**Kick-off: balloon boxing game**

Our family-game range has nothing for two players who want a quick, noisy bout, and toy shops keep asking for one. We will make a table game with two boxing fighters, one red and one blue. Each has a blown-up balloon for a body and stands on a hand-held base with two buttons and a joystick. Whoever bursts the other's balloon wins.

**What it must do**
- One press of a button swings a fist at the rival. The body turns at least 30° from straight ahead, against 0.07 N m.
- When the thumbs let go, the body faces forward again by itself.
- The joystick turns the body directly, both ways, for dodging.
- The player sets each fist by hand, from level to straight up, and it stays there.
- A good hit bursts the balloon.
- It takes ordinary 5 inch round latex balloons, blown to 110 mm. Players fit a new one without tools.

**Limits**
- A child's thumb may press 30 N on any button or on the joystick, and on both buttons at once.
- Height to the top of the head: 180 mm at most. Base: within 150 × 140 mm.
- The two fighters together: 300 g at most.
- Players are 8 and over. EN 71-1 applies, including its rule on accessible sharp points.
- It is played indoors and will fall off tables onto hard floors.

**Business**
- 100,000 sets a year.
- Factory cost of 4 US dollars a set at most, packed.

We are a medium-sized toy maker with our own assembly benches, print room, moulding hall and toolroom. Regular suppliers do small motors and electronics, pressed and die-cast metal, wire goods, rubber, fasteners, textiles and cartons.

## Design

**What a punch needs**

The job is 30° of body turn against 0.07 N m. The knuckles will sit about 107 mm from the turning axis, so that torque is 0.07 / 0.107 = 0.65 N at the fist. This is a light touch, and it has to burst a balloon. A needle would do it, but EN 71-1 rules out an accessible point. I put a 5 mm strip of P60 abrasive tape over each fist's knuckles and tuck its ends into slots.

A small gearmotor could turn the body. Two motors with switches and battery boxes would take a large part of 4 dollars, and they add mass to a 300 g pair. The thumb has enough force, so it does the work. There are no cables, cells or boards.

**Getting past the balloon**

I could drive each arm with a rod or cord from the base. It would have to run round a 110 mm balloon and be unhooked every time one bursts. Instead I turn the whole body: a rotor in the base turns a holder, the holder turns the balloon, and the balloon carries the arms. Nothing else crosses from base to arms. The price is a soft link, so the fists lag and overshoot a little.

The neck goes sideways into a keyhole in the holder, 3 mm across behind a 1.4 mm throat, with the knot underneath. A ribbed ABS band of 110.2 mm bore goes round the middle, and the balloon is blown up inside it until it grips. The helmet's four PP straps snap into the band, and the PP mask clips to it. Each arm turns on a spigot of the band over a 14 × 1.5 mm O-ring squeezed 0.3 mm, which holds the guard by friction. Lugs stop the arm at level and at 90° up. The holder plugs into a hollow post on the rotor, which lifts it by 15 mm so that a level arm clears the buttons.

**From thumb to twist in 16 mm**

The balloon, with its tapered neck, stands about 140 mm tall. Out of 180 mm that leaves little for the base, so the drive lies flat. Each button moves down 10 mm and must push something sideways toward the rotor.

The simplest converter is a 50° wedge, which gives 8.4 mm across for 10 mm down. Two 4 mm pins on the rotor, 8.4 mm from its axis, take the push. At the end of a punch the lever is 8.3 mm and the centring spring adds about 23 N mm, so the slider needs (70 + 23) / 8.3 = 11 N, plus 2 N for the button's return spring. With friction of 0.25 (14°), the wedge passes on tan 36° − 0.25 = 0.48 of its load, so it needs 13 / 0.48 = 27 N. It also presses the button sideways with 27 × tan 36° = 20 N, which costs another 5 N in the guide. That makes 32 N, more than a child has. A bell crank with arms of 10 and 8.4 mm needs about 12 N before friction and an estimated 26 N at worst with it, so I use the crank. It swings 60° and moves the slider 8.4 mm. Its input arm is bent to reach up inside the hollow button, which keeps the load within 1.3 mm of the button's axis.

Between slider and rotor I consider a rack and pinion. It ties the sliders together: one going forward 8.4 mm drives the other back as far and lifts its button another 10 mm. A flat slider nose that only pushes avoids this. The nose is 7.4 mm wide and covers its pin over the whole sweep. At rest it just clears the pin at the far end of the twist, so either button works from any body angle. From straight ahead, though, the slider must cross 3.75 mm before it touches, which is the first 4.6 mm of the button. I accept that idle travel.

One press turns the body 32.8°. The joystick is part of the rotor, on a tiller that leaves through the back of the base, and the ends of its slot stop the twist at 34° each way. A torsion spring round the rotor's spindle closes its legs on a fixed rib and on a peg of the rotor, so it pulls to the middle from both sides, starting at about 15 N mm.

**Two thumbs at once**

With both buttons pressed, the sliders block each other through the rotor. Each crank then takes a full 30 N. Its tip pushes with 30 × 10 / 8.4 = 36 N. The weakest section is 1.9 mm up from the tip's centre, 2.2 mm wide and 3.2 mm thick: 36 × 1.9 × 6 / (3.2 × 2.2²) = 26 MPa. The rounded corner beside it raises that to an estimated 37 MPa. ABS yields near 40 MPa and acetal above 60, so the cranks are acetal. Acetal also runs well on ABS.

The rotor is acetal for the same two reasons. A 30 N push toward or away from the body at the top of the stick acts 29 mm above the tiller. The tiller is 10 × 4 mm with two grooves underneath, which keep it from being a thick lump, and has a section modulus of about 21.7 mm³. That gives 30 × 29 / 21.7 = 40 MPa.

**Fourteen moulds, two colours**

At 100,000 sets a year, injection moulding is the only sensible way to make the plastic pieces. Red and blue pieces share tools, and the bases are the same black for both. Shells, arms and band are ABS; polystyrene is cheaper, but these toys fall off tables. Walls are about 1.5 mm in the base and 1.2 mm in the arms, for mass and cycle time. Faces are drafted and the screw bosses are cored. The button needs one slide for the groove that takes the crank's pin, and the mask one for its clips; the band and each arm need two.

Bought parts are balloons, O-rings, abrasive tape and ten 2.6 × 8 mm tapping screws. The springs are coiled from steel wire.

**Building it, and the next balloon**

The bottom plate lies in a nest. In go the centring spring and sliders, then the rotor and button springs, then each button with its crank hooked in. The top shell comes down over everything and five screws close it from below. The player builds the upper body, which saves bench time.

After a burst, the player pulls the holder out by the cleat on its front, blows up a new balloon inside the band, draws its knotted neck into the holder and snaps the holder back. Three unevenly spaced keys allow five settings, 15° apart, so a fighter can stand turned on its base.

**Check against the brief**

- 30° against 0.07 N m: to be tested. The geometry gives 32.8°, but every 0.15 mm of slack at the drive pin costs 1°, which may leave only about 30°, and the balloon's own twist under load comes off that. If the turn falls short, the crank's 8.4 mm arm must be longer, and the joystick's slot wider if the rotor has to pass 34°. With friction I estimate 14 to 26 N at the thumb.
- Return to the middle: to be tested; the spring gives 15 to 23 N mm.
- Joystick both ways: met, 34° each way.
- Fists from level to straight up: 0 to 90° with the band level, but missed as set up on the taller fighter, whose band leans back 9° and whose fists stop 9° above level. Either the band must be made to sit level, or the lower stop must move down 9° and the room over the buttons be worked out again. Without the rotor's post, and with buttons 8 mm longer, a level arm of the lower fighter would hang up to 6 mm below the button tops at some holder settings. The post's 15 mm and the shorter buttons leave 15 + 8 − 6 = 17 mm above them, to be tried with a thumb in place and pressing fully, since a button stands 12 mm above its collar and ends 12 − 10 = 2 mm above it. The post costs about 2 g a fighter and some sway. Holding by the O-ring is to be tested.
- Bursting: to be tested, with only 0.65 N of steady push.
- 5 inch balloon at 110 mm, changed without tools: holder, band and helmet need none, but the balloon's grip in the band is to be tested.
- 30 N: cranks at an estimated 37 MPa, and the tiller at 40 MPa under a push toward or away from the body, are within acetal's strength. A sideways push at the stop also twists the tiller; that is to be tested. With both buttons down, the sliders also push the rotor forward with 2 × 36 × cos 39.4° = 56 N, so the bending of the hollow ABS spindle has to be worked out, and spindle and cradles are to be tested.
- Height: 177 mm as set up for the taller fighter, but not shown for every balloon, so to be measured on several hand-blown ones: 3 mm are left, and these two already carry their bands 6.5 mm apart in height. If one stands over 180 mm, post and arms must be shortened. Base: met, 133 × 125 mm.
- Mass: about 265 g estimated for the pair, under 300 g; to be weighed.
- EN 71-1 and falls: to be tested.
- 100,000 sets a year: the process suits it, but capacity isn't shown. Cranks, buttons, sliders and shoulder pins come to 4 × 100,000 = 400,000 of each, so cavities and cycle times are to be settled.
- 4 dollars: not costed; material, machine and bench time, bought parts and packing have to be added up before tools are ordered. Thumb drive, shared tools and player assembly serve it.

The weakest point in play is the elbows. With the fists at their lower stop and the body at full twist, an elbow sweeps over the button on its own side. I estimate 28 mm of clearance on the taller fighter and 24 mm on the lower one as set up, but only 17 mm at the lower one's worst holder setting, and a thumb has to fit in there. If it doesn't, the arms must be redrawn to hang less far below the shoulders, since level fists are part of the brief.

design.py (build123d, millimetres) builds the pieces and their assembly, and ends with product, the parts list, where each made piece names the folder of its shop programs. Its other words: bodies: what moves as one, the first standing still; joins: how the copies of a body hold; joints: a tree, each at 0 in the pose drawn; stops: copies that meet at the end of a range; loops: pins that close a linkage; followers: pushed along until they touch; springs: their two ends; order: each copy with the way it comes from, and how far; show: about six seconds of the product at work; yearly: how many are made in a year; spec: the ratings, loads, sizes and flows of such a product; tools: tool points with their payload. Part 1 of 2:

FILE: design.py
"""Balloon boxing robots: a red and a blue fighter, each on a hand-held base with two buttons and a joystick."""
from math import asin, atan2, cos, degrees, hypot, radians, sin, sqrt, tan

from build123d import *

# A fighter's frame: the twist axis is z, the table is z = 0, the front is -y. Outlines list (x, y, corner radius).

WALL, RIB, PLAY, FIT = 1.5, 1.1, 0.15, 0.2  # PLAY on each side of a guide, FIT across a pin
SEATED, LEAD_IN = 0.05, 0.3  # SEATED: the share of a FIT that lies on the loaded side
DRAFT, FINE_DRAFT, SIDE_DRAFT = 1, 0.6, 1.5
RELIEF = 0.5  # depth or height of the ornaments

# Base
PLATE_T, DECK_Z, BLOCK_Z, BLOCK_SLOPE, EDGE_R = 1.5, 15.5, 17.7, 3.5, 1.4
CEILING_Z = DECK_Z - WALL
NOSE_Y, CORNER, WAIST = -57.5, (48, -41.5), (32.5, 12.5)
WING_X, WING_Y, REAR_Y = 66.5, 68.5, 45
BLOCK_END_Y, BLOCK_ROOM_Y, DECK_START_Y = 42, 26, -10
WING_GROOVES_Y, WING_GROOVE_X, WING_GROOVE_Z = (27, 37, 47), 48, 5.3
FACET_GROOVE_X, NOSE_DASHES = 18.5, [(-42.5, 20), (-46.5, 10), (-50.5, 6)]  # (y, length)
BOSS_RING = (36, -32)
WELL_R, WELL_Z = 23, 15.4
LIP_H, LIP_END_Y = 1.5, 38
SCREWS = [BOSS_RING, (-BOSS_RING[0], BOSS_RING[1]), (60, 43.5), (-60, 43.5), (0, -43)]
SCREW_D, SCREW_L, SCREW_HEAD_D, SCREW_HEAD_H = 2.6, 8, 4.9, 2.16
SCREW_Z, TOWER_D, HEAD_ROOM_D, CLEAR_D, BOSS_D, PILOT_D = 2.8, 8.6, 5.6, 2.9, 5.2, 2.05
TOWER_Z = SCREW_Z + WALL

# Buttons
BUTTON_AT, BUTTON_D, BUTTON_TOP_Z, COLLAR_D, COLLAR_H = (56, 56), 11.2, 29, 14.2, 1.5
STROKE = 10
BUTTON_Z = PLATE_T + STROKE
FOOT_D, BUTTON_BORE_D, CHEEK_U, CHEEK_T, GUIDE_TOP_Z = 13, 8.2, 0.35, 3.1, 13.7

# Bell cranks and sliders; u runs from a button's axis along its slider, v across it
# A crank's bent arm reaches up inside its button, so that the thumb's load stays on the button's axis.
PIVOT_U, PIVOT_Z, TRUNNION_D, CRANK_T, CRANK_HUB_D, CRADLE_L = 9.4, 11.4, 2.6, 3.2, 4.4, 9
CRANK_IN, CRANK_OUT, CRANK_PIN_Z, CRANK_PIN_D, CRANK_PIN_L, CRANK_TIP_D = 10, 8.4, 15.5, 2.2, 6.4, 3
CRANK_KNEE, CRANK_KNEE_D = (-6.6, -2.2), 3.4
CRANK_KNEE_FILLET, CRANK_FORK_FILLET = 2, 1.2  # the inside corners carry a thumb's whole push when both buttons are pressed
SLIDER_W, SLIDER_H, SLIDER_OFFSET, SLIDER_GUIDES_U, SLIDER_KEEPERS_U = 7.4, 5.8, 7.7, (23, 55), (22, 50)
TAIL_H, TAIL_END_U, NOSE_T, NOSE_L = 3.4, 11, 2.2, 6
COIL_D, COIL_WIRE, COIL_TURNS, COIL_FREE, COIL_FITTED, COIL_U, ABUTMENT_T = 4.5, 0.4, 24, 27.5, 22, 13, 1.5
ABUTMENT_U, COIL_Z = COIL_U + COIL_FITTED, PLATE_T + COIL_D / 2
CRADLE_V = SLIDER_W / 2 + 0.3 + WALL / 2
CRANK_RISE = asin((CRANK_PIN_Z - PIVOT_Z) / CRANK_IN)
CRANK_SWING = CRANK_RISE + asin((PIVOT_Z - CRANK_PIN_Z + STROKE) / CRANK_IN)
CRANK_PIN = (-CRANK_IN * cos(CRANK_RISE), CRANK_PIN_Z - PIVOT_Z)
CRANK_TIP = (-CRANK_OUT * sin(CRANK_SWING / 2), -CRANK_OUT * cos(CRANK_SWING / 2))
GROOVE_TOP_Z = CRANK_PIN_Z + CRANK_PIN_D / 2 + SEATED
SLIDER_TRAVEL = -2 * CRANK_TIP[0]
PUSH_ANGLE = degrees(atan2(*BUTTON_AT) - asin(SLIDER_OFFSET / hypot(*BUTTON_AT)))
AXIS_U = sqrt(hypot(*BUTTON_AT) ** 2 - SLIDER_OFFSET**2)
SIDES = {"left": 1, "right": -1}
DRIVES = {s: Pos(s * BUTTON_AT[0], BUTTON_AT[1]) * Rot(0, 0, -90 - s * PUSH_ANGLE) for s in SIDES.values()}

# Rotor with its joystick
TWIST = 34  # each way
DISC_R, DISC_Z, DISC_TOP_Z, JOURNAL_D, SOCKET_D, JOURNAL_TOP_Z, END_FLOAT = 15, 7.6, 9.8, 20.4, 16, 16, 0.2
# The journal goes on as a post, which lifts the holder and all that it carries, so that a level arm clears the buttons.
# JOURNAL_TOP_Z, LATCH_Z and the heights of holder, cleat, balloon and shoulders are given without this rise.
RISE = 15
POST_TOP_Z = JOURNAL_TOP_Z + RISE  # the holder's spokes rest on it
SPINDLE_D, HUB_D, SEAT_Z = 4, 6.7, 2
DRIVE_PIN_R, DRIVE_PIN_D, DRIVE_PIN_LEAD, DRIVE_PIN_Z = 8.4, 4, 25, 5
TILLER_W, TILLER_Z, TILLER_ROOT_R = 10, 5.8, 10
TILLER_GROOVE_W, TILLER_GROOVE_X = 1.2, 2  # two grooves leave three ribs under the tiller, which carry a thumb's push on the joystick
STICK_R, STICK_D, STICK_TAPER, STICK_TOP_Z = 61, 11, 2.2, 37
# The holder's three keys are unevenly spaced, so it seats only at the settings at which its prongs latch.
SETTINGS, KEY_ANGLES, KEY_W, KEY_H, KEY_L = (-30, -15, 0, 15, 30), (135, 210, 330), 0.9, 0.6, 2.6
LATCH_Z, LATCH_ARC, LATCH_R = 11.3, 100, (7.2, 8.6)
# A slider's flat nose covers the whole sweep of its drive pin, and at rest just clears it at the far end of the twist:
# either button drives the body from any angle, and the returning body lifts a button that is still down.
NOSE_U = AXIS_U - DRIVE_PIN_R * sin(radians(DRIVE_PIN_LEAD + TWIST)) - DRIVE_PIN_D / 2 - FIT / 2
PUNCH = DRIVE_PIN_LEAD - degrees(asin((AXIS_U - NOSE_U - SLIDER_TRAVEL - DRIVE_PIN_D / 2) / DRIVE_PIN_R))

# Centring spring: its coil sits on an arbor of the plate, and its legs close on the plate's rib and on the rotor's peg
TORSION_R, TORSION_WIRE, TORSION_PITCH, TORSION_TURNS, TORSION_PRELOAD = 5.6, 0.6, 0.65, 2, 60
LEGS_MEET_R, LEG_L, PEG_R, PEG_Z, PEG_POINT, ANCHOR_R, ANCHOR_T = 24, 18.5, 15, 1.7, 0.7, 10.3, 2
ARBOR_D, ARBOR_TOP_Z, RAIL_Z, RAILS_R, RAIL_ARC = 9.7, 4.8, 2.5, (12.2, 17.8), 55
LEG_ANGLE = asin(TORSION_R / LEGS_MEET_R)
TORSION_WRAP = 360 * TORSION_TURNS + 180 + 2 * degrees(LEG_ANGLE)
TORSION_Z = RAIL_Z + TORSION_WIRE / 2

# Balloon holder and its cleat
HOLDER_D, FLANGE_D, HOLDER_Z, HOLDER_TOP_Z, FLANGE_T = 45, 53, 16, 25.2, 1.4
SPOKES, SPOKE_T, DISH_ANGLE, RIM_EDGE_R = 6, 1.5, 75, 0.7
HUB_TOP_Z, HUB_T, NECK_D, NECK_THROAT, KNOT_GAP, KNOT_ANGLE = 19, 2, 3, 1.4, 7, 30
PRONG_ANGLE, PRONG_W, PRONG_T, PRONG_R, PRONG_BARB, SLIT = 90, 4, 1, 7.75, 0.6, 1
PRONG_CREST_Z = LATCH_Z + PLAY - PRONG_BARB
CLEAT_Y, TENON_W, TENON_T, TENON_Z, HOOK_T, HOOK_BARB, HOOK_Z = -19, 9, 3.2, 16.3, 1.4, 0.5, 18.3
CLEAT_BACK_Y, CLEAT_LEAN, CLEAT_T = -21.5, 43, 3
CLEAT_BAR_Z, CLEAT_HEAD_X, CLEAT_EYE_Z, CLEAT_EYE_D, CLEAT_EYE_Y = 35.6, 22, 47, 10.6, -47.5

# Balloon and helmet; heights of the helmet's pieces are from the shoulder axis
BALLOON_D, LATEX, KNOT_D = 110, 0.3, 6.4
BALLOON_SEAT = [(7, HUB_TOP_Z), (13.5, 20.9), (18.5, 23), (21.3, 25), (23.8, 28.2)]  # (radius, z): the stretched neck draws it down into the holder's rim
BALLOON_TAPER = [(0.38, 36.2), (0.55, 44.6), (0.73, 51.4), (0.86, 54.7)]  # (share of the height under the band, radius)
SWELL, SWELL_H = 0.6, 6  # blown up inside the band, it bulges above and below it
DENT_W, DENT_Y, DENT_Z, DENT_R = 16.4, -15.7, 28.3, 2  # where the cleat's foot presses into it and keys it to the holder
BAND_Z, BAND_H, BAND_T, BAND_RIBS, BAND_RIB_H, BAND_EDGE_R = -17, 16, 1.2, 144, 0.35, 0.5
BALLOON_R = BALLOON_D / 2
BAND_R = BALLOON_R + 0.1
HELMET_R, STRAP_T, HELMET_Z, CROWN, CROWN_RISE = 56.8, 1.1, 8, (33, 25), 1
STRAP_BEND_R, STRAP_BEND = 46, 72  # the straps rise through this arc to the flatter crown
CROWN_R = STRAP_BEND_R + (HELMET_R - STRAP_BEND_R) / cos(radians(STRAP_BEND))
CROWN_Z = HELMET_Z - (CROWN_R - STRAP_BEND_R) * sin(radians(STRAP_BEND))
STRAP_ROOT, STRAP_END = 18.8, (62, 8.9)
STRAP_SLOT_END, STRAP_SLOT_W, CREASE_ARC, CREASE_STARTS = 50, 9, 13, (2, 6)
TONGUE_BARB, TONGUE_TIP, LEDGE_GAP, POCKET_W, SOCKET_H = 0.7, 2.6, 0.04, 21, 8
POCKET_SLOT = 2.15  # wider than a strap with its barb
POCKET_R = BAND_R + BAND_T + SEATED + POCKET_SLOT
# A strap's edges ride on two lands in its socket: it bows across its width to pass its barb, and springs back to hold it.
BARB_W, TONGUE_POINT, LAND_X, LAND_W, LAND_SLOT, LAND_RAMP = 6, 0.2, 9.8, 2.2, 1.4, 2
LEDGE_Z = BAND_Z - LEDGE_GAP
TONGUE_Z, TONGUE_R = LEDGE_Z - TONGUE_TIP, HELMET_R + STRAP_T + (HELMET_Z - LEDGE_Z) * tan(radians(DRAFT))

# Mask, without its printed label
MASK_Y, MASK_T, MASK_RIM, MASK_RIM_H = -61.7, 1.6, 1.7, 0.8
MASK_OUTLINE = [(0, -24.5, 14), (34.2, -16.4, 3), (34.2, 10.4, 4), (22.4, 17, 2), (14.6, 6.4, 2)]
CREST_OUTLINE = [(0, 5, 0), (19, 5, 0), (19, 9.5, 0), (12.4, 15.4, 3)]
MASK_RIB_X, MASK_RIB_T, MASK_LIP, MASK_LIP_H = 19, 1.2, 0.7, 1.3  # two ribs stand on the band and straddle its edges
EAR_X, EAR_Y, CLIP_T, CLIP_H, CLIP_BARB, CLIP_RAMP = 12.5, -56.5, 1.1, 7, 0.7, 1.2  # two clips catch behind ears on the band's front socket
CLIP_X, CLIP_L, CLIP_Y = EAR_X + PLAY, EAR_Y + SEATED - MASK_Y, BAND_Z + SOCKET_H / 2

# Shoulders; z runs outward from the arm's inner face
SHOULDER_X, BRACKET_T, BRACKET_TOP_Z, ARM_GAP = 63.6, 1.8, 10, 0.2
PIN_HEAD_D, PIN_HEAD_Z, PIN_HEAD_T, PIN_BOSS_D, PIN_BOSS_H = 18.5, 4.2, 1.2, 12.6, 0.9
PIN_D, PIN_LEG_T, PIN_LEG_W, PIN_BARB, PIN_RAMP, PIN_CATCH = 10, 1.25, 4.6, 0.55, 25, 60  # ramp and catch in degrees from the axis
SPIGOT_D, SPIGOT_STEP_Z = 14.2, 0.5  # the arm turns on a spigot of the band
RING_BORE, RING_CORD, RING_SQUEEZE, RING_ROOM = 14, 1.5, 0.3, 2.1  # an O-ring on the spigot holds the arm where it is set
RING_Z = SPIGOT_STEP_Z + RING_CORD / 2
LUG_R, LUG_D, LUG_H, LUG_ANGLES, STOP_T = 18, 2.4, 2.8, (29, 36), 1.4
ARM_DOWN, ARM_UP = 0, 90  # the lower stop takes the blow of a level fist, and keeps the elbow off the buttons

# Arm, seen from outside: x runs back from the shoulder axis, y up, z outward
ARM_WALL, ARM_PARTING_Z, CUP_FLOOR = 1.2, 4, 2.6
CUP_R, CUP_H, CUP_STEP_R, CUP_STEP_Z = 21, 9.5, 15, 5
CUP_WING, CUP_WING_H = [(2.2, 9, 0), (2.2, 11, 0), (4.2, 12.6, 0), (2.4, 13.9, 0)], 0.8
UPPER_WEB = [(-3, -15, 0), (-2.5, -40, 0), (2.2, -50, 0), (18.6, -5, 0)]
UPPER_BOW, UPPER_BOW_W, UPPER_Z, UPPER_H = [(-16, -12.5), (-19.5, -23), (-17.5, -34)], 2.4, 1.2, 8.2
BOW_STEP, BOW_STEP_Z = 0.9, 5
ELBOW, ELBOW_R, ELBOW_H = (-12, -48.5), 16, 19.5
FOREARM_DISC, FOREARM_DISC_R, FOREARM_H = (-36, -48.5), 9.2, 8
FOREARM_BOWS = [[(-51, -38), (-37, -33.8), (-16, -35.8)], [(-53.5, -54), (-35, -65.3), (-14, -61.5)]]
FOREARM_BOW_W, FOREARM_BOW_H = 1.5, 7.6
WRIST, WRIST_R, WRIST_H = (-50, -46.5), 7.2, 11
FIST = [(-49.5, -52, 0), (-49.5, -40, 0), (-54, -28.5, 2.5), (-74, -24.5, 4), (-80.5, -25.5, 2.5), (-83.5, -32, 11), (-81.3, -39, 1.5),
        (-85, -45.5, 9), (-81.3, -52, 1.5), (-83.5, -57.5, 7), (-80, -62.7, 2.5), (-67, -65, 25), (-55.5, -61.5, 6)]
FIST_H, FINGERS_Y, FINGER_X, FINGER_W, FIST_RIBS_Y = 8.6, (-33.5, -45.5, -57), (-79, -58.5), 9, (-39.5, -51.5)
FINGER_WAIST_X, FINGER_WAIST_W, FINGER_TIP_W = -70.5, 5.6, 3.4
STRIP_SLOT_X, STRIP_SLOT_W, STRIP_SLOT_Z = -77.3, 1.6, (1.2, 6.8)
STRIP_W, STRIP_T, STRIP_TUCK = 5, 0.4, 5  # the abrasive strip that bursts a balloon, in the fist's colour; the player sticks it on and tucks its ends in

FIGHTERS = {
    "red": dict(at=(-128, 6), heading=57.5, holder=-30, turn=4, tilt=9, shoulder=104, left=0, right=0),
    "blue": dict(at=(128, -6), heading=-42, holder=15, turn=-5.5, tilt=0, shoulder=97.5, left=6, right=0),
}
ON_AXIS = (Align.CENTER, Align.CENTER, Align.MIN)


def slope(angle):
    return tan(radians(angle))


def level(z):
    return Plane.XY.offset(z)


def mirrored(half):
    """A whole outline from its +x half."""
    return half + [(-x, y, r) for x, y, r in reversed(half) if x]


def outline(corners, inset=0):
    """A polygon with rounded corners, drawn in by inset."""
    with BuildSketch() as sketch:
        Polygon(*[corner[:2] for corner in corners], align=None)
        for x, y, radius in corners:
            if radius:
                fillet(sketch.vertices().sort_by_distance((x, y, 0))[0], radius)
        if inset:
            offset(amount=-inset, kind=Kind.INTERSECTION)
    return sketch.sketch


def disc(at, radius):
    with BuildSketch() as sketch:
        with Locations(at):
            Circle(radius)
    return sketch.sketch


def drafted(plan, start, end):
    """A prism between two heights that narrows toward its end."""
    with BuildPart() as prism:
        with BuildSketch(level(start)):
            add(plan)
        extrude(amount=end - start)
        draft(prism.faces().sort_by(Axis.Z)[1:-1], level(start), DRAFT if end > start else -DRAFT)
    return prism.part


def lead_in(radius, up=True):
    """The chamfer at the mouth of a bore that runs up (or down) from z = 0."""
    with BuildPart() as cone:
        with BuildSketch(Plane.XZ):
            way = 1 if up else -1
            Polygon((0, 0), (radius + LEAD_IN, 0), (radius - LEAD_IN, 2 * way * LEAD_IN), (0, 2 * way * LEAD_IN), align=None)
        revolve(axis=Axis.Z)
    return cone.part


def flank_x(y):
    return CORNER[0] + (WAIST[0] - CORNER[0]) * (y - CORNER[1]) / (WAIST[1] - CORNER[1])


def block_outline(end_y, inset=0):
    return outline(mirrored([(0, NOSE_Y, 12), (*CORNER, 6), (flank_x(end_y), end_y, 4)]), inset)


def deck_outline(inset=0):
    return outline(mirrored([(flank_x(DECK_START_Y) - 0.3, DECK_START_Y, 4), (WAIST[0] - 0.3, WAIST[1], 7), (WING_X, WAIST[1], 7),
                             (WING_X, WING_Y, 9), (41.5, WING_Y, 7), (39, REAR_Y, 5)]), inset)


def block_top(depth=0):
    """The front block's top, which falls toward the wings."""
    return Plane((0, 0, BLOCK_Z - depth), (1, 0, 0), (0, slope(BLOCK_SLOPE), 1))


def roof_z(y):
    return max(DECK_Z, BLOCK_Z - y * slope(BLOCK_SLOPE)) - WALL


def front_block(end_y, inset=0):
    with BuildPart() as block:
        with BuildSketch(level(PLATE_T)):
            add(block_outline(end_y, inset))
        extrude(amount=2 * BLOCK_Z, taper=SIDE_DRAFT)
        split(bisect_by=block_top(inset), keep=Keep.BOTTOM)
        fillet(block.faces().sort_by(Axis.Z)[-1].edges(), EDGE_R / 2 if inset else EDGE_R)
    return block.part


def wing_deck(inset=0):
    with BuildPart() as deck:
        with BuildSketch(level(PLATE_T)):
            add(deck_outline(inset))
        extrude(amount=DECK_Z - inset - PLATE_T, taper=SIDE_DRAFT)
        fillet(deck.faces().sort_by(Axis.Z)[-1].edges(), EDGE_R / 2 if inset else EDGE_R)
    return deck.part


def tiller_x(y):
    """Where the tiller's outer side lies at the end of the twist."""
    return y * slope(TWIST) + TILLER_W / 2 / cos(radians(TWIST))


def tiller_fan(start, end, extra):
    return outline(mirrored([(tiller_x(y) + extra, y, 0) for y in (start, end)]))


def along_drives(*spots):
    """The places (u, v) beside both sliders."""
    return [drive * Pos(*spot) for drive in DRIVES.values() for spot in spots]


def make_top_shell():
    facet_y = NOSE_Y + (CORNER[1] - NOSE_Y) * FACET_GROOVE_X / CORNER[0]
    with BuildPart() as shell:
        add([front_block(BLOCK_END_Y), wing_deck()])
        add([front_block(BLOCK_ROOM_Y, WALL), wing_deck(WALL)], mode=Mode.SUBTRACT)
        # Well under the holder, with the rotor's upper bearing
        with BuildPart():
            with BuildSketch(level(WELL_Z - WALL)):
                Circle(WELL_R + WALL)
            extrude(amount=BLOCK_Z - WELL_Z + 2 * WALL, taper=-DRAFT)
            split(bisect_by=block_top(WALL / 2), keep=Keep.BOTTOM)
        with BuildSketch(level(WELL_Z)):
            Circle(WELL_R)
        extrude(amount=BLOCK_Z, taper=-DRAFT, mode=Mode.SUBTRACT)
        with BuildSketch(level(DISC_TOP_Z + END_FLOAT)):
            Circle(JOURNAL_D / 2 + PLAY + WALL)
        extrude(amount=WELL_Z - WALL / 2 - DISC_TOP_Z, taper=-DRAFT)
        with BuildSketch(level(DISC_TOP_Z)):
            Circle(JOURNAL_D / 2 + PLAY)
        extrude(amount=BLOCK_Z, taper=FINE_DRAFT, mode=Mode.SUBTRACT)
        # Button collars
        with BuildSketch(level(DECK_Z)):
            with Locations(*DRIVES.values()):
                Circle(COLLAR_D / 2)
        extrude(amount=COLLAR_H, taper=8)
        with BuildSketch(level(CEILING_Z)):
            with Locations(*DRIVES.values()):
                Circle(BUTTON_D / 2 + PLAY)
        extrude(amount=WALL + COLLAR_H, taper=FINE_DRAFT, mode=Mode.SUBTRACT)
        add([drive * Pos(0, 0, CEILING_Z) * lead_in(BUTTON_D / 2 + PLAY) for drive in DRIVES.values()], mode=Mode.SUBTRACT)
        # Screw bosses, and the ribs that keep sliders, springs and cranks down
        for x, y in SCREWS:
            roof = roof_z(y)
            with BuildSketch(level(TOWER_Z)):
                with Locations((x, y)):
                    Circle(BOSS_D / 2)
            extrude(amount=roof + WALL / 4 - TOWER_Z, taper=-FINE_DRAFT)
            with BuildSketch(level(TOWER_Z)):
                with Locations((x, y)):
                    Circle(PILOT_D / 2)
            extrude(amount=roof - TOWER_Z, taper=FINE_DRAFT, mode=Mode.SUBTRACT)
        keepers = [(u, PLATE_T + SLIDER_H + FIT, (1, SLIDER_W - 0.8)) for u in SLIDER_KEEPERS_U]
        keepers.append(((COIL_U + SLIDER_TRAVEL + ABUTMENT_U) / 2 + 0.5, PLATE_T + COIL_D + 2 * FIT, (COIL_FITTED - SLIDER_TRAVEL - 4, 1)))
        for u, z, size in keepers:
            for place in along_drives((u, 0)):
                with BuildSketch(level(z)):
                    with Locations(place):
                        Rectangle(*size)
                extrude(amount=roof_z(place.position.Y) + WALL / 4 - z, taper=-FINE_DRAFT)
        with BuildSketch(level(PIVOT_Z + TRUNNION_D / 2 + FIT)):
            with Locations(*along_drives((PIVOT_U, CRADLE_V), (PIVOT_U, -CRADLE_V))):
                Rectangle(4, RIB)
        extrude(amount=WALL)
        # Slot for the joystick, whose ends stop the twist
        with BuildSketch(level(PLATE_T)):
            add(tiller_fan(REAR_Y - 2 * WALL, REAR_Y + WALL, (DISC_Z - PLATE_T) * slope(DRAFT) / cos(radians(TWIST))))
        extrude(amount=DISC_TOP_Z + 0.4 - PLATE_T, taper=DRAFT, mode=Mode.SUBTRACT)
        # Grip grooves on the wings
        with BuildSketch(level(DECK_Z - RELIEF)):
            for s in SIDES.values():
                for y in WING_GROOVES_Y:
                    SlotCenterPoint((s * (WING_GROOVE_X + 10), y - 0.8), (s * WING_GROOVE_X, y - 1.6), 1.7)
                    with Locations((s * WING_GROOVE_X, y - 1.6)):
                        Circle(1.4)
        extrude(amount=1, mode=Mode.SUBTRACT)
        with BuildSketch(level(WING_GROOVE_Z)):
            with Locations(*[(s * (WING_X + 0.6), y) for s in SIDES.values() for y in WING_GROOVES_Y]):
                Rectangle(2, 3.4)
        extrude(amount=DECK_Z, taper=-SIDE_DRAFT, mode=Mode.SUBTRACT)
        # Panel lines, rings and dashes on the block
        with BuildSketch(level(PLATE_T)):
            with Locations((FACET_GROOVE_X, facet_y), (-FACET_GROOVE_X, facet_y)):
                Circle(RELIEF * 0.9)
        extrude(amount=2 * BLOCK_Z, taper=-SIDE_DRAFT, mode=Mode.SUBTRACT)
        with BuildSketch(block_top(RELIEF)):
            bar_y, bar_l = NOSE_DASHES[0]
            for s in SIDES.values():
                SlotCenterPoint((s * (FACET_GROOVE_X + bar_l / 2 - 1) / 2, (facet_y + bar_y) / 2), (s * FACET_GROOVE_X, facet_y), 1.1)
                with Locations(*[(s * (21 + 3.2 * k), -37.5 + k) for k in range(3)]):
                    SlotOverall(6, 1.2, rotation=s * 70)
            for y, length in NOSE_DASHES:
                with Locations((0, y)):
                    SlotOverall(length, 1.3)
        extrude(amount=1, dir=(0, 0, 1), mode=Mode.SUBTRACT)
        with BuildSketch(block_top(RELIEF / 2)):
            with Locations(*SCREWS[:2]):
                Circle(6)
                Circle(4.7, mode=Mode.SUBTRACT)
        extrude(amount=2 * RELIEF, dir=(0, 0, 1))
    return shell.part


def leg_gap(radius):
    """From the centre line to the inner side of a leg of the centring spring."""
    return (LEGS_MEET_R - radius) * sin(LEG_ANGLE) - TORSION_WIRE / 2


def make_bottom_plate():
    with BuildPart() as plate:
        with BuildSketch():
            add([block_outline(BLOCK_ROOM_Y), deck_outline()])
        extrude(amount=PLATE_T)
        # Locating lip, and the sill under the joystick
        with BuildSketch(level(PLATE_T)):
            add([block_outline(BLOCK_ROOM_Y, WALL + PLAY), deck_outline(WALL + PLAY)])
            add([block_outline(BLOCK_ROOM_Y, WALL + PLAY + RIB), deck_outline(WALL + PLAY + RIB)], mode=Mode.SUBTRACT)
            with Locations((0, LIP_END_Y)):
                Rectangle(3 * WING_X, WING_Y, align=(Align.CENTER, Align.MIN), mode=Mode.SUBTRACT)
        extrude(amount=LIP_H)
        with BuildSketch(level(PLATE_T)):
            add(tiller_fan(REAR_Y - WALL, REAR_Y - 0.1, -PLAY))
        extrude(amount=TILLER_Z - 0.3 - PLATE_T, taper=SIDE_DRAFT)
        # Screw towers
        with BuildSketch(level(PLATE_T)):
            with Locations(*SCREWS):
                Circle(TOWER_D / 2)
        extrude(amount=TOWER_Z - PLATE_T, taper=DRAFT)
        with BuildSketch():
            with Locations(*SCREWS):
                Circle(HEAD_ROOM_D / 2)
        extrude(amount=SCREW_Z, taper=DRAFT, mode=Mode.SUBTRACT)
        with Locations(*SCREWS):
            Cylinder(CLEAR_D / 2, TOWER_Z, align=ON_AXIS, mode=Mode.SUBTRACT)
        # Button guides, open toward the sliders, and the cranks' cradles
        with BuildPart():
            with BuildSketch(level(PLATE_T)):
                with Locations(*DRIVES.values()):
                    Circle((FOOT_D + FIT) / 2 + WALL)
            extrude(amount=GUIDE_TOP_Z - PLATE_T, taper=FINE_DRAFT)
            with BuildSketch(level(PLATE_T)):
                with Locations(*along_drives(*[(PIVOT_U, s * CRADLE_V) for s in SIDES.values()])):
                    Rectangle(CRADLE_L, WALL)
            extrude(amount=PIVOT_Z + 1 - PLATE_T, taper=FINE_DRAFT)
            with BuildSketch(level(PLATE_T)):
                with Locations(*DRIVES.values()):
                    Circle((FOOT_D + FIT) / 2)
                    Rectangle(FOOT_D, 2 * CRADLE_V - WALL + 0.1, align=(Align.MIN, Align.CENTER))
            extrude(amount=CEILING_Z, taper=-FINE_DRAFT, mode=Mode.SUBTRACT)
            mouth = (FOOT_D + FIT) / 2 + (GUIDE_TOP_Z - PLATE_T) * slope(FINE_DRAFT)
            add([drive * Pos(0, 0, GUIDE_TOP_Z) * lead_in(mouth, up=False) for drive in DRIVES.values()], mode=Mode.SUBTRACT)
            seat = (TRUNNION_D + FIT) / 2
            with BuildSketch(*[Plane(drive * Pos(PIVOT_U + FIT / 2 - SEATED, 0, PIVOT_Z + FIT / 2 - SEATED) * Rot(90, 0, 0)) for drive in DRIVES.values()]):
                Circle(seat)
                add(outline(mirrored([(seat, 0, 0), (seat, 1 - 1.5 * LEAD_IN, 0), (seat + LEAD_IN, 1, 0)])))
            extrude(amount=CRADLE_V + WALL, both=True, mode=Mode.SUBTRACT)
        # Slider guides, and the abutments of the button springs
        with BuildSketch(level(PLATE_T)):
            with Locations(*along_drives(*[(u, s * (SLIDER_W / 2 + PLAY + RIB / 2)) for u in SLIDER_GUIDES_U for s in SIDES.values()])):
                Rectangle(10, RIB)
        extrude(amount=TAIL_H, taper=2 * DRAFT)
        with BuildSketch(level(PLATE_T)):
            with Locations(*along_drives((ABUTMENT_U + ABUTMENT_T / 2, 0))):
                Rectangle(ABUTMENT_T, COIL_D)
        extrude(amount=SLIDER_H - 0.5, taper=FINE_DRAFT)
        # Rotor's spindle and thrust seat, inside the centring spring's arbor
        top_z, bore, arbor, pad = DISC_Z - 0.4, HUB_D / 2 + 0.4, ARBOR_D / 2, TORSION_R + TORSION_WIRE
        with BuildSketch(Plane.XZ):
            Polygon((0, PLATE_T), (pad, PLATE_T), (pad, RAIL_Z), (arbor, RAIL_Z), (arbor, ARBOR_TOP_Z - LEAD_IN), (arbor - LEAD_IN, ARBOR_TOP_Z), (bore, ARBOR_TOP_Z), (bore, SEAT_Z),
                    (SPINDLE_D / 2, SEAT_Z), (SPINDLE_D / 2 - 0.05, top_z - 2 * LEAD_IN), (SPINDLE_D / 2 - 2 * LEAD_IN, top_z), (0, top_z), align=None)
        revolve(axis=Axis.Z)
        with BuildSketch():
            Circle(SPINDLE_D / 2 - 1.2)
        extrude(amount=ARBOR_TOP_Z, taper=FINE_DRAFT, mode=Mode.SUBTRACT)
        # The spring's rib, too near the rotor's disc for a leg to slip over it, and two rails that carry the lower leg above the peg's point
        with BuildPart() as anchor:
            with BuildSketch(level(PLATE_T)):
                with Locations((0, -ANCHOR_R)):
                    SlotCenterToCenter(2 * (leg_gap(ANCHOR_R) - ANCHOR_T / 2) / cos(LEG_ANGLE), ANCHOR_T)
            extrude(amount=DISC_Z - END_FLOAT - PLATE_T, taper=FINE_DRAFT)
            chamfer(anchor.faces().sort_by(Axis.Z)[-1].edges(), 2 * LEAD_IN)
        with BuildSketch(level(PLATE_T)):
            for radius in RAILS_R:
                SlotArc(Edge.make_circle(radius, start_angle=270 - RAIL_ARC, end_angle=270 + RAIL_ARC), RIB)
        extrude(amount=RAIL_Z - PLATE_T)
    return plate.part


def crank_way():
    """The groove across the button's cheeks, in which the crank's pin runs."""
    with BuildPart() as way:
        with BuildSketch(Plane.YZ.offset(PIVOT_U - CRANK_IN - CRANK_PIN_D / 2 - 0.4)):
            with Locations((0, GROOVE_TOP_Z)):
                Rectangle(CRANK_PIN_L + 0.3, CRANK_PIN_D + FIT - SEATED, align=(Align.CENTER, Align.MAX))
        extrude(amount=FOOT_D, taper=-FINE_DRAFT)
    return way.part


def make_button():
    slit = CRANK_T + 0.5
    with BuildPart() as button:
        with BuildSketch(level(CEILING_Z)):
            Circle(BUTTON_D / 2)
        extrude(amount=BUTTON_TOP_Z - CEILING_Z, taper=DRAFT)
        fillet(button.edges().sort_by(Axis.Z)[-1], 0.9)
        with BuildSketch(level(BUTTON_Z)):
            Circle(FOOT_D / 2)
        extrude(amount=CEILING_Z - BUTTON_Z, taper=FINE_DRAFT)
        # Bore, with the two cheeks that bear on the crank's pin, and the slit for the crank's arm
        with BuildSketch(level(BUTTON_Z)):
            Circle(BUTTON_BORE_D / 2)
            with Locations(*[(CHEEK_U, s * (slit + BUTTON_BORE_D) / 2) for s in SIDES.values()]):
                Rectangle(CHEEK_T, BUTTON_BORE_D, mode=Mode.SUBTRACT)
        extrude(amount=BUTTON_TOP_Z - WALL - BUTTON_Z, taper=FINE_DRAFT, mode=Mode.SUBTRACT)
        with BuildSketch(level(BUTTON_Z)):
            with Locations((BUTTON_BORE_D / 2 - 1, 0)):
                Rectangle(FOOT_D, slit, align=(Align.MIN, Align.CENTER))
        extrude(amount=GROOVE_TOP_Z + FIT - BUTTON_Z, taper=FINE_DRAFT, mode=Mode.SUBTRACT)
        add(crank_way(), mode=Mode.SUBTRACT)
        # Flutes and dished top
        with BuildSketch(level(BUTTON_TOP_Z - 9)):
            with PolarLocations(BUTTON_D / 2 + 0.4, 8, 22.5):
                Circle(0.95)
        extrude(amount=14, taper=-DRAFT, mode=Mode.SUBTRACT)
        with BuildSketch(level(BUTTON_TOP_Z)):
            Circle(BUTTON_D / 2 - 1.7)
        extrude(amount=-RELIEF / 2, taper=60, mode=Mode.SUBTRACT)
    return button.part


def make_button_spring():
    with BuildPart() as spring:
        with BuildSketch():
            Circle(COIL_D / 2)
            Circle(COIL_D / 2 - COIL_WIRE, mode=Mode.SUBTRACT)
        extrude(amount=COIL_FITTED)
    return spring.part


def link(start, start_d, end, end_d):
    """A tapered arm between two round ends."""
    start, end = Vector(start), Vector(end)
    lean = degrees(asin((start_d - end_d) / 2 / (end - start).length))
    left, right = ((end - start).normalized().rotate(Axis.Z, s * (90 - lean)) for s in SIDES.values())
    with BuildSketch() as arm:
        Polygon(start + right * start_d / 2, end + right * end_d / 2, end + left * end_d / 2, start + left * start_d / 2, align=None)
        add([disc(start, start_d / 2), disc(end, end_d / 2)])
    return arm.sketch


def make_bell_crank():
    root = CRANK_HUB_D - 0.2
    with BuildPart() as crank:
        with BuildSketch() as arms:
            add(link((0, 0), root, CRANK_KNEE, CRANK_KNEE_D))
            add(link(CRANK_KNEE, CRANK_KNEE_D, CRANK_PIN, CRANK_PIN_D - 0.1))
            add(link((0, 0), root, CRANK_TIP, CRANK_TIP_D / 2))
            # The tip's end is trimmed to swing clear of the plate
            with BuildSketch():
                add(disc(CRANK_TIP, CRANK_TIP_D / 2))
                Circle(PIVOT_Z - PLATE_T - 2 * FIT, mode=Mode.INTERSECT)
            for end, radius in ((CRANK_PIN, CRANK_KNEE_FILLET), (CRANK_TIP, CRANK_FORK_FILLET)):
                fillet(arms.vertices().sort_by_distance((Vector(CRANK_KNEE) + Vector(end)) / 3)[0], radius)
        extrude(amount=CRANK_T / 2, both=True)
        Cylinder(CRANK_HUB_D / 2, SLIDER_W + 0.4)
        for at, diameter, length in (((0, 0), TRUNNION_D, 2 * CRADLE_V + WALL), (CRANK_PIN, CRANK_PIN_D, CRANK_PIN_L)):
            with BuildPart() as pin:
                with Locations(at):
                    Cylinder(diameter / 2, length)
                chamfer(pin.edges().filter_by(GeomType.CIRCLE), LEAD_IN)
    return crank.part


def make_slider():
    window_u = PIVOT_U + CRANK_TIP[0] + SEATED - FIT / 2
    tail_u, body_u = window_u - 3.1, NOSE_U - NOSE_L
    channel_end = ABUTMENT_U + ABUTMENT_T + 2 * FIT
    with BuildPart() as slider:
        with BuildSketch():
            with Locations((tail_u, 0)):
                Rectangle(NOSE_U - tail_u, SLIDER_W, align=(Align.MIN, Align.CENTER))
        extrude(amount=SLIDER_H, taper=FINE_DRAFT)
        # The tail is low, to pass under button and crank; the nose is high, to pass over the centring spring
        with BuildSketch(Plane.XZ):
            Polygon((0, TAIL_H), (TAIL_END_U - 0.2, TAIL_H), (TAIL_END_U, SLIDER_H), (0, SLIDER_H), align=None)
            Polygon((body_u - 0.2, 0), (NOSE_U, 0), (NOSE_U, SLIDER_H - NOSE_T), (body_u, SLIDER_H - NOSE_T), align=None)
        extrude(amount=SLIDER_W, both=True, mode=Mode.SUBTRACT)
        # Window for the crank's tip, and the spring's channel, whose far end meets the abutment while the base is open
        with BuildSketch():
            with Locations((window_u, 0)):
                Rectangle(CRANK_TIP_D + FIT, CRANK_T + 0.6)
            with Locations((COIL_U, 0)):
                Rectangle(channel_end - COIL_U, COIL_D + 2 * FIT, align=(Align.MIN, Align.CENTER))
        extrude(amount=SLIDER_H, taper=-FINE_DRAFT, mode=Mode.SUBTRACT)
        chamfer(slider.faces().filter_by(Plane.XY).filter_by_position(Axis.Z, TAIL_H - PLAY, TAIL_H + PLAY).sort_by(Axis.X)[0].inner_wires().edges(), LEAD_IN)
        with BuildSketch():
            with Locations(((channel_end + body_u) / 2, 0)):
                RectangleRounded(body_u - channel_end - 2 * WALL - 0.4, SLIDER_W - 2.8, 0.8)
        extrude(amount=SLIDER_H - WALL, taper=DRAFT, mode=Mode.SUBTRACT)
    return slider.part


def latch_windows():
    """Two curved windows through the rotor's floor; their roofs are the ledges for the holder's prongs."""
    inner, outer = LATCH_R
    ledge_z = LATCH_Z + RISE
    with BuildPart() as windows:
        for angle in (PRONG_ANGLE, PRONG_ANGLE + 180):
            with BuildSketch(Plane(Rot(90, 0, 0)).rotated((0, 0, angle - LATCH_ARC / 2))):
                Polygon((inner - 0.05, DISC_Z), (outer + (ledge_z - DISC_Z) * slope(FINE_DRAFT), DISC_Z), (outer, ledge_z), (inner, ledge_z), align=None)
            revolve(axis=Axis.Z, revolution_arc=LATCH_ARC)
    return windows.part


def make_rotor():
    pin_bearing = 90 + PUSH_ANGLE - DRIVE_PIN_LEAD
    with BuildPart() as rotor:
        # Joystick
        with BuildSketch(level(DISC_Z)):
            with Locations((0, STICK_R)):
                Circle(STICK_D / 2)
        extrude(amount=STICK_TOP_Z - DISC_Z, taper=STICK_TAPER)
        fillet(rotor.edges().sort_by(Axis.Z)[-1], 1.2)
        # Disc, tiller and the arm of the spring's peg
        with BuildSketch(level(DISC_Z)) as plan:
            Circle(DISC_R)
            Rectangle(TILLER_W, STICK_R, align=(Align.CENTER, Align.MIN))
            fillet(plan.vertices().filter_by_position(Axis.Y, DISC_R / 2, DISC_R), TILLER_ROOT_R)
            with Locations((0, -PEG_R)):
                Circle(3)
        extrude(amount=DISC_TOP_Z - DISC_Z, taper=DRAFT)
        with BuildSketch(level(DISC_Z)):
            with Locations((0, STICK_R)):
                Circle(STICK_D / 2)
                Rectangle(TILLER_W, STICK_R - DISC_R + 2, align=(Align.CENTER, Align.MAX))
        extrude(amount=TILLER_Z - DISC_Z, taper=DRAFT)
        with BuildSketch(level(TILLER_Z)):
            with Locations((0, STICK_R)):
                Circle(STICK_D / 2 - WALL)
        extrude(amount=STICK_TOP_Z - WALL - TILLER_Z, taper=STICK_TAPER, mode=Mode.SUBTRACT)
        with BuildSketch(level(TILLER_Z)):
            with Locations(*[(s * TILLER_GROOVE_X, DISC_R) for s in SIDES.values()]):
                RectangleRounded(TILLER_GROOVE_W, STICK_R - STICK_D / 2 - DISC_R, 0.5, align=(Align.CENTER, Align.MIN))
        extrude(amount=DISC_Z - TILLER_Z, taper=DRAFT, mode=Mode.SUBTRACT)
        # Upper journal and post, with the holder's serrated socket
        with Locations((0, 0, DISC_TOP_Z)):
            Cone(JOURNAL_D / 2, JOURNAL_D / 2 - (POST_TOP_Z - DISC_TOP_Z) * slope(FINE_DRAFT), POST_TOP_Z - DISC_TOP_Z, align=ON_AXIS)
        chamfer(rotor.edges().filter_by_position(Axis.Z, POST_TOP_Z - 0.01, POST_TOP_Z + 0.01), 0.3)
        with BuildSketch(level(DISC_TOP_Z)):
            Circle(SOCKET_D / 2 - (POST_TOP_Z - DISC_TOP_Z) * slope(DRAFT))
        extrude(amount=POST_TOP_Z - DISC_TOP_Z, taper=-DRAFT, mode=Mode.SUBTRACT)
        with BuildSketch(level(POST_TOP_Z)):
            with Locations(*[Rot(0, 0, key + setting) * Pos(SOCKET_D / 2, 0) for key in KEY_ANGLES for setting in SETTINGS]):
                Rectangle(2 * KEY_H + 0.4, KEY_W + FIT)
        extrude(amount=-KEY_L, mode=Mode.SUBTRACT)
        add(latch_windows(), mode=Mode.SUBTRACT)
        # Drive pins on two of four ribs, which keep the centring spring's coil down
        with BuildSketch(level(DRIVE_PIN_Z)):
            for s in SIDES.values():
                with Locations(Rot(0, 0, s * pin_bearing) * Pos(0, DRIVE_PIN_R)):
                    Circle(DRIVE_PIN_D / 2)
                    Rectangle(WALL - 0.2, DRIVE_PIN_R, align=(Align.CENTER, Align.MAX))
            Rectangle(WALL - 0.2, 2 * LATCH_R[0] - 1)
        extrude(amount=DISC_Z - DRIVE_PIN_Z)
        # Lower bearing
        with BuildSketch(level(SEAT_Z)):
            Circle(HUB_D / 2)
        extrude(amount=DISC_Z - SEAT_Z, taper=-FINE_DRAFT)
        with BuildSketch(level(SEAT_Z)):
            Circle((SPINDLE_D + FIT) / 2)
        extrude(amount=DISC_Z - SEAT_Z, taper=FINE_DRAFT, mode=Mode.SUBTRACT)
        add(Pos(0, 0, SEAT_Z) * lead_in((SPINDLE_D + FIT) / 2), mode=Mode.SUBTRACT)
        # The spring's peg, pointed to find its way between the legs
        with BuildPart() as peg:
            with BuildSketch(level(PEG_Z)):
                with Locations((0, -PEG_R)):
                    Circle(leg_gap(PEG_R) - 0.03)
            extrude(amount=DISC_Z - PEG_Z, taper=-FINE_DRAFT)
            chamfer(peg.faces().sort_by(Axis.Z)[0].edges(), PEG_POINT)
        with BuildSketch(level(DISC_TOP_Z)):
            with Locations((0, -PEG_R)):
                Circle(0.8)
        extrude(amount=DRIVE_PIN_Z - DISC_TOP_Z, taper=DRAFT, mode=Mode.SUBTRACT)
    return rotor.part


def torsion_path():
    """The centre line of the centring spring, from the tip of its lower leg."""
    with BuildLine() as path:
        coil = Helix(TORSION_PITCH, TORSION_PITCH * TORSION_WRAP / 360, TORSION_R, mode=Mode.PRIVATE).rotate(Axis.Z, -degrees(LEG_ANGLE))
        Line(coil @ 0 - Vector(sin(LEG_ANGLE), cos(LEG_ANGLE)) * LEG_L, coil @ 0)
        add(coil)
        Line(coil @ 1, coil @ 1 + Vector(sin(LEG_ANGLE), -cos(LEG_ANGLE)) * LEG_L)
    return path.wire()


def make_centring_spring():
    path = torsion_path()
    with BuildPart() as spring:
        with BuildSketch(Plane(path @ 0, z_dir=path % 0)):
            Circle(TORSION_WIRE / 2)
        sweep(path=path, is_frenet=False)
    return spring.part


def make_screw():
    with BuildPart() as screw:
        with BuildSketch(Plane.XZ):
            Polygon((0, -SCREW_L), (0.25, -SCREW_L), (SCREW_D / 2, -5.92), (SCREW_D / 2, 0), (SCREW_HEAD_D / 2, 0), (SCREW_HEAD_D / 2, 1.25),
                    (1.65, SCREW_HEAD_H), (0, SCREW_HEAD_H), align=None)
        revolve(axis=Axis.Z)
        with BuildSketch(level(SCREW_HEAD_H)):
            Rectangle(2.6, 0.6)
            Rectangle(0.6, 2.6)
        extrude(amount=-1.2, mode=Mode.SUBTRACT)
    return screw.part


def hub_gaps():
    """The openings in the holder's hub: one through which the knot slides in, and one for each prong."""
    with BuildPart() as gaps:
        with BuildSketch(level(DISC_TOP_Z)):
            Rectangle(SOCKET_D / 2 + 1, KNOT_GAP, rotation=KNOT_ANGLE, align=(Align.MIN, Align.CENTER))
            Rectangle(2 * PRONG_R - 0.5, PRONG_W + 2 * SLIT, rotation=PRONG_ANGLE)
        extrude(amount=HUB_TOP_Z - FLANGE_T - DISC_TOP_Z, taper=DRAFT)
    return gaps.part


def prong_ways():
    """The ways down past the hub, through which the mould forms the prongs' barbs."""
    with BuildPart() as ways:
        with BuildSketch(level(DISC_TOP_Z)):
            Rectangle(SOCKET_D + 2, PRONG_W + 2 * SLIT + 0.2, rotation=PRONG_ANGLE)
            Circle(PRONG_R - 0.5, mode=Mode.SUBTRACT)
        extrude(amount=HUB_TOP_Z - DISC_TOP_Z)
    return ways.part


def hook_room():
    """The pocket under the cleat's mortise, for its barbs."""
    with BuildPart() as room:
        with BuildSketch(level(HOLDER_Z)):
            with Locations((0, CLEAT_Y)):
                Rectangle(TENON_W + 2 * HOOK_BARB + 2 * FIT, TENON_T + FIT + 0.2)
        extrude(amount=HOOK_Z + PLAY - HOLDER_Z, taper=DRAFT)
    return room.part


def make_holder():
    outer, hub, floor_z = HOLDER_D / 2, (SOCKET_D - FIT) / 2, HUB_TOP_Z - FLANGE_T
    lean = (HOLDER_TOP_Z - HOLDER_Z) * slope(SIDE_DRAFT)
    seat_r = BALLOON_SEAT[0][0]
    with BuildPart() as holder:
        with BuildSketch(Plane.XZ) as section:
            Polygon((outer - WALL - lean, HOLDER_Z), (outer - lean, HOLDER_Z), (outer, HOLDER_TOP_Z - FLANGE_T), (FLANGE_D / 2, HOLDER_TOP_Z - FLANGE_T),
                    (FLANGE_D / 2, HOLDER_TOP_Z - 0.4), (FLANGE_D / 2 - 0.4, HOLDER_TOP_Z), (outer - WALL, HOLDER_TOP_Z), align=None)
            fillet(section.vertices().sort_by_distance((outer - WALL, HOLDER_TOP_Z, 0))[0], RIM_EDGE_R)
            tip = hub - (JOURNAL_TOP_Z - DISC_TOP_Z) * slope(DRAFT)
            Polygon((0, floor_z), (hub - HUB_T - 0.2, floor_z), (hub - HUB_T, DISC_TOP_Z), (tip - 0.4, DISC_TOP_Z), (tip + 0.4 * slope(DRAFT), DISC_TOP_Z + 0.4),
                    (hub + (HOLDER_Z - JOURNAL_TOP_Z) * slope(DRAFT), HOLDER_Z), (hub - 0.1, HUB_TOP_Z), (0, HUB_TOP_Z), align=None)
        revolve(axis=Axis.Z)
        # Spokes, dished to let the balloon down onto the rim
        with BuildPart():
            with BuildSketch(level(HOLDER_Z)):
                with PolarLocations((hub + outer - WALL) / 2 - 0.1, SPOKES):
                    Rectangle(outer - hub, SPOKE_T)
            extrude(amount=HOLDER_TOP_Z - 1.4 - HOLDER_Z, taper=FINE_DRAFT)
            with Locations((0, 0, HUB_TOP_Z - 1)):
                Cone(seat_r - slope(DISH_ANGLE), seat_r + 9 * slope(DISH_ANGLE), 10, align=ON_AXIS, mode=Mode.SUBTRACT)
        with BuildSketch(level(HOLDER_Z)):
            with Locations(*[Rot(0, 0, key) * Pos(SOCKET_D / 2 - 0.2, 0) for key in KEY_ANGLES]):
                Rectangle(2 * KEY_H + 0.4, KEY_W)
        extrude(amount=JOURNAL_TOP_Z - KEY_L + 2 * PLAY - HOLDER_Z, taper=DRAFT)
        # Two prongs snap under the rotor's ledges; their barbs are ramped, so the holder pulls out for a new balloon
        add([hub_gaps(), prong_ways()], mode=Mode.SUBTRACT)
        with BuildSketch(level(DISC_TOP_Z)):
            Rectangle(SOCKET_D, PRONG_W, rotation=360 / SPOKES, align=(Align.MIN, Align.CENTER))
        extrude(amount=HOLDER_Z - DISC_TOP_Z, mode=Mode.SUBTRACT)
        with BuildPart():
            with BuildSketch(Plane.XZ):
                tip_z, back = DISC_TOP_Z + FIT, PRONG_R - PRONG_T
                Polygon((back, tip_z), (PRONG_R, tip_z), (PRONG_R + PRONG_BARB, PRONG_CREST_Z - 0.2), (PRONG_R + PRONG_BARB, PRONG_CREST_Z), (PRONG_R, PRONG_CREST_Z + PRONG_BARB),
                        (PRONG_R - 0.1, HUB_TOP_Z), (back - 0.1, HUB_TOP_Z), align=None)
            revolve(axis=Axis.Z)
            with BuildSketch(level(DISC_TOP_Z)):
                Rectangle(2 * SOCKET_D, PRONG_W, rotation=PRONG_ANGLE)
            extrude(amount=HUB_TOP_Z, taper=-FINE_DRAFT, mode=Mode.INTERSECT)
        # Keyhole for the neck, which is stretched thin to pass the throat
        with BuildSketch(level(floor_z)):
            Circle(NECK_D / 2)
            Rectangle(hub, NECK_THROAT, rotation=KNOT_ANGLE, align=(Align.MIN, Align.CENTER))
            Polygon((hub / 4, 0), (hub + 0.5, -3), (hub + 0.5, 3), rotation=KNOT_ANGLE, align=None)
        extrude(amount=FLANGE_T, mode=Mode.SUBTRACT)
        # Mortise for the cleat
        with BuildSketch(level(HOLDER_Z)):
            with Locations((0, CLEAT_Y - 1)):
                RectangleRounded(TENON_W + 2 * HOOK_BARB + 2 * WALL, TENON_T + 2 * RIB + 2.6, 1)
            Circle(outer - 0.8, mode=Mode.INTERSECT)
        extrude(amount=HOLDER_TOP_Z - HOLDER_Z, taper=FINE_DRAFT)
        with BuildSketch(level(HOOK_Z)):
            with Locations((0, CLEAT_Y)):
                Rectangle(TENON_W + FIT, TENON_T + FIT)
        extrude(amount=HOLDER_TOP_Z - HOOK_Z, taper=-FINE_DRAFT, mode=Mode.SUBTRACT)
        add(hook_room(), mode=Mode.SUBTRACT)
    return holder.part


def cleat_back(ahead=0):
    """The leaning plane on which the cleat lies against the balloon; its normal points forward and down."""
    return Plane((0, CLEAT_BACK_Y, HOLDER_TOP_Z + 0.5), (1, 0, 0), (0, -cos(radians(CLEAT_LEAN)), -sin(radians(CLEAT_LEAN)))).offset(ahead)


def leaning(front_view, thickness):
    """A layer on the cleat's leaning plane, drawn from its front view."""
    with BuildPart() as layer:
        with BuildSketch(Plane.XZ.offset(-CLEAT_BACK_Y - 4.5)):
            add(front_view)
        extrude(amount=40, taper=FINE_DRAFT)
        split(bisect_by=cleat_back(), keep=Keep.TOP)
        split(bisect_by=cleat_back(thickness), keep=Keep.BOTTOM)
    return layer.part

def make_cleat():
    low = HOLDER_TOP_Z + 0.6
    stem = outline(mirrored([(6.5, low, 0), (7, CLEAT_BAR_Z - 3.5, 0), (9.5, CLEAT_BAR_Z - 2.6, 0), (9.5, CLEAT_BAR_Z + 1.6, 0), (6.8, CLEAT_BAR_Z + 2.6, 2), (4.6, CLEAT_EYE_Z - 2, 0)]))
    with BuildSketch() as bar:
        with Locations((0, CLEAT_BAR_Z - 0.5)):
            Rectangle(2 * CLEAT_HEAD_X, 5.6)
    with BuildSketch() as toes:
        with Locations((0, CLEAT_BAR_Z - 6.4)):
            RectangleRounded(21, 3.6, 1)
    with BuildSketch() as beads:
        with Locations((0, CLEAT_BAR_Z - 1)):
            Rectangle(2 * CLEAT_HEAD_X, 1.8)
        with Locations((0, CLEAT_BAR_Z - 5.5)):
            Rectangle(6.5, 5)
    with BuildSketch() as heads:
        with Locations(*[(s * CLEAT_HEAD_X, CLEAT_BAR_Z - 1.5) for s in SIDES.values()]):
            RectangleRounded(3.8, 14, 1.2)
    with BuildPart() as cleat:
        add([leaning(stem, CLEAT_T - 0.4), leaning(bar.sketch, CLEAT_T), leaning(toes.sketch, CLEAT_T - 0.8), leaning(beads.sketch, CLEAT_T + 0.7), leaning(heads.sketch, CLEAT_T + 1.4)])
        # Eye, with its six-sided collar
        with BuildPart():
            with BuildSketch(Plane.XZ.offset(-CLEAT_EYE_Y)):
                with Locations((0, CLEAT_EYE_Z)):
                    Circle(CLEAT_EYE_D / 2 - 0.5)
            extrude(amount=-16, taper=-DRAFT)
            with BuildSketch(Plane.XZ.offset(-CLEAT_EYE_Y - 1.2)):
                with Locations((0, CLEAT_EYE_Z)):
                    RegularPolygon(CLEAT_EYE_D / 2, 6, major_radius=False)
            extrude(amount=-14.8, taper=-DRAFT)
            split(bisect_by=cleat_back(), keep=Keep.TOP)
        with BuildSketch(Plane.XZ.offset(-CLEAT_EYE_Y)):
            with Locations((0, CLEAT_EYE_Z)):
                Circle(CLEAT_EYE_D / 2 - 1.9)
        extrude(amount=-16, taper=-DRAFT, mode=Mode.SUBTRACT)
        # Foot, and the tenon between two barbed hooks
        with BuildPart():
            with BuildSketch(Plane.XZ.offset(-CLEAT_Y)):
                with Locations((0, HOLDER_TOP_Z)):
                    Rectangle(14.6, 2.6, align=(Align.CENTER, Align.MIN))
            extrude(amount=7.5, taper=DRAFT, both=True)
            split(bisect_by=Plane.XZ.offset(-CLEAT_Y - 1.7), keep=Keep.TOP)
            split(bisect_by=Plane((0, CLEAT_Y, HOLDER_TOP_Z + 1.5), z_dir=(0, slope(3), 1)), keep=Keep.BOTTOM)
        edge, slit = TENON_W / 2, TENON_W / 2 - HOOK_T
        half = [(slit - SLIT - 0.4, TENON_Z), (slit - SLIT, TENON_Z + 0.4), (slit - SLIT, HOLDER_TOP_Z - 0.2), (slit, HOLDER_TOP_Z - 0.2), (slit, TENON_Z), (edge - 0.2, TENON_Z),
                (edge + HOOK_BARB, HOOK_Z - 0.7), (edge + HOOK_BARB, HOOK_Z), (edge, HOOK_Z), (edge, HOLDER_TOP_Z + RELIEF)]
        with BuildSketch(Plane.XZ.offset(-CLEAT_Y)):
            add(outline(mirrored([(x, z, 0) for x, z in half])))
        extrude(amount=TENON_T / 2, both=True)
    return cleat.part


def balloon_skin(fighter, inset=0):
    """The inflated body, waisted by the band; above the taper it follows the helmet's tilt."""
    band_z = fighter["shoulder"] + BAND_Z
    middle, radius, steps = band_z + BAND_H / 2, BAND_R + SWELL, 72
    top_z = fighter["shoulder"] + CROWN_Z + CROWN_R + CROWN_RISE
    dome_z = band_z + BAND_H + SWELL_H
    points = BALLOON_SEAT + [(r, HUB_TOP_Z + share * (band_z - HUB_TOP_Z)) for share, r in BALLOON_TAPER] + [(radius - SWELL / 3, band_z - SWELL_H)]
    points += [(BAND_R - z * slope(FINE_DRAFT), band_z + z) for z in range(0, BAND_H + 1, 2)]
    points += [(radius * cos(radians(angle)), dome_z + (top_z - dome_z) * sin(radians(angle))) for angle in range(0, 90, 8)]
    side = Edge.make_spline([Vector(*spot) for spot in points])
    rings = []
    for k in range(steps + 1):
        row = side @ (k / steps) + (side % (k / steps)).rotate(Axis.Z, 90) * inset
        share = min(max((row.Y - middle + 45) / 35, 0), 1)
        rings.append(Wire.make_circle(row.X, Plane(Pos(0, 0, middle) * Rot(-fighter["tilt"] * share**2 * (3 - 2 * share), 0, 0) * Pos(0, 0, row.Y - middle))))
    with BuildPart() as dent:
        with Locations(Rot(0, 0, -fighter["turn"]) * Pos(0, DENT_Y + inset, DENT_Z + inset)):
            Box(DENT_W + 2 * inset, DENT_W, DENT_W, align=(Align.CENTER, Align.MAX, Align.MAX))
        fillet(dent.edges(), DENT_R + inset)
    return Solid.make_loft(rings) - dent.part


def make_balloon(fighter):
    floor_z = HUB_TOP_Z - FLANGE_T
    with BuildPart() as balloon:
        add(balloon_skin(fighter))
        add(balloon_skin(fighter, LATEX), mode=Mode.SUBTRACT)
        with BuildSketch(Plane.XZ) as knot:
            Polygon((0, floor_z - 5), (KNOT_D / 2, floor_z - 5), (KNOT_D / 2, floor_z), (NECK_D / 2, floor_z), (NECK_D / 2, HUB_TOP_Z + 0.1), (0, HUB_TOP_Z + 0.1), align=None)
            fillet(knot.vertices().group_by(Axis.X)[-1], 1.2)
        revolve(axis=Axis.Z)
    return balloon.part


def ring_piece(inner, outer, width):
    """A piece of a ring, on the +x side."""
    with BuildSketch() as piece:
        Circle(outer)
        Circle(inner, mode=Mode.SUBTRACT)
        Rectangle(2 * outer, width, align=(Align.MIN, Align.CENTER), mode=Mode.INTERSECT)
    return piece.sketch


def bracket_room():
    """The room behind the shoulder brackets, for straps and barbs."""
    with BuildPart() as room:
        with BuildSketch(level(BAND_Z)):
            Rectangle(2 * (SHOULDER_X - ARM_GAP - BRACKET_T - 0.2), POCKET_W + 0.2)
        extrude(amount=BRACKET_TOP_Z - BAND_Z, taper=-FINE_DRAFT)
    return room.part


def clip_way():
    """The room between the mask's clips, under their barbs; a slide forms it from the chin."""
    with BuildPart() as way:
        with BuildSketch(Plane.XZ.offset(-CLIP_Y - CLIP_H / 2 - 0.5)):
            with Locations((0, 0.1)):
                Rectangle(2 * CLIP_X - 0.1, CLIP_L + 0.1, align=(Align.CENTER, Align.MAX))
        extrude(amount=BAND_H + 2, taper=-FINE_DRAFT)
    return way.part


def make_mask():
    """Face up, its back on z = 0."""
    face, crest = mirrored(MASK_OUTLINE), mirrored(CREST_OUTLINE)[1:]
    band_axis = Plane((0, BAND_Z, MASK_Y), (1, 0, 0), (0, 1, 0))
    tip = CLIP_L + 0.25 + CLIP_RAMP
    with BuildPart() as mask:
        with BuildSketch():
            add(outline(crest))
        extrude(amount=MASK_T + MASK_RIM_H / 2)
        with BuildSketch(level(MASK_T - 0.2)):
            add(outline(crest, MASK_RIM - 0.4))
        extrude(amount=MASK_RIM_H, mode=Mode.SUBTRACT)
        with BuildPart() as shield:
            with BuildSketch():
                add(outline(face))
            extrude(amount=MASK_T + MASK_RIM_H, taper=2 * DRAFT)
            fillet(shield.faces().sort_by(Axis.Z)[-1].edges(), 0.6)
        with BuildSketch(level(MASK_T)):
            add(outline(face, MASK_RIM))
        extrude(amount=MASK_RIM_H, mode=Mode.SUBTRACT)
        # Ribs that stand on the band
        with BuildPart():
            with BuildSketch():
                with Locations(*[(s * MASK_RIB_X, BAND_Z + BAND_H / 2) for s in SIDES.values()]):
                    Rectangle(MASK_RIB_T, BAND_H + 2 * MASK_LIP_H + FIT)
            extrude(amount=-12, taper=FINE_DRAFT)
            with BuildSketch(band_axis.offset(-FIT / 2)):
                Circle(BAND_R + BAND_T + 0.02)
            extrude(amount=BAND_H + FIT, taper=FINE_DRAFT, mode=Mode.SUBTRACT)
            with BuildSketch(band_axis):
                Circle(BAND_R + BAND_T - MASK_LIP)
            extrude(amount=2 * BAND_H, both=True, mode=Mode.SUBTRACT)
        # Clips, ramped at their tips
        with BuildPart():
            with BuildSketch():
                with Locations((0, CLIP_Y)):
                    Rectangle(2 * (CLIP_X + CLIP_T), CLIP_H)
            extrude(amount=-tip, taper=FINE_DRAFT)
            with BuildSketch(Plane.XZ):
                add(outline(mirrored([(CLIP_X + 0.1, -tip, 0), (CLIP_X - CLIP_BARB, CLIP_RAMP - tip, 0), (CLIP_X - CLIP_BARB, 0, 0)])))
            extrude(amount=2 * BAND_H, mode=Mode.SUBTRACT)
        add(clip_way(), mode=Mode.SUBTRACT)
    return mask.part


def spigot():
    """The stub on which an arm turns, before it is bored, with a step for the O-ring to stop on."""
    outer, root = SPIGOT_D / 2, SPIGOT_D / 2 + RING_CORD - RING_SQUEEZE - 0.3
    with BuildPart() as stub:
        with BuildSketch(Plane.XZ):
            Polygon((0, -ARM_GAP), (root, -ARM_GAP), (root, SPIGOT_STEP_Z), (outer + 0.01, SPIGOT_STEP_Z), (outer - 0.03, PIN_HEAD_Z - 0.4), (outer - 0.4, PIN_HEAD_Z), (0, PIN_HEAD_Z), align=None)
        revolve(axis=Axis.Z)
    return stub.part
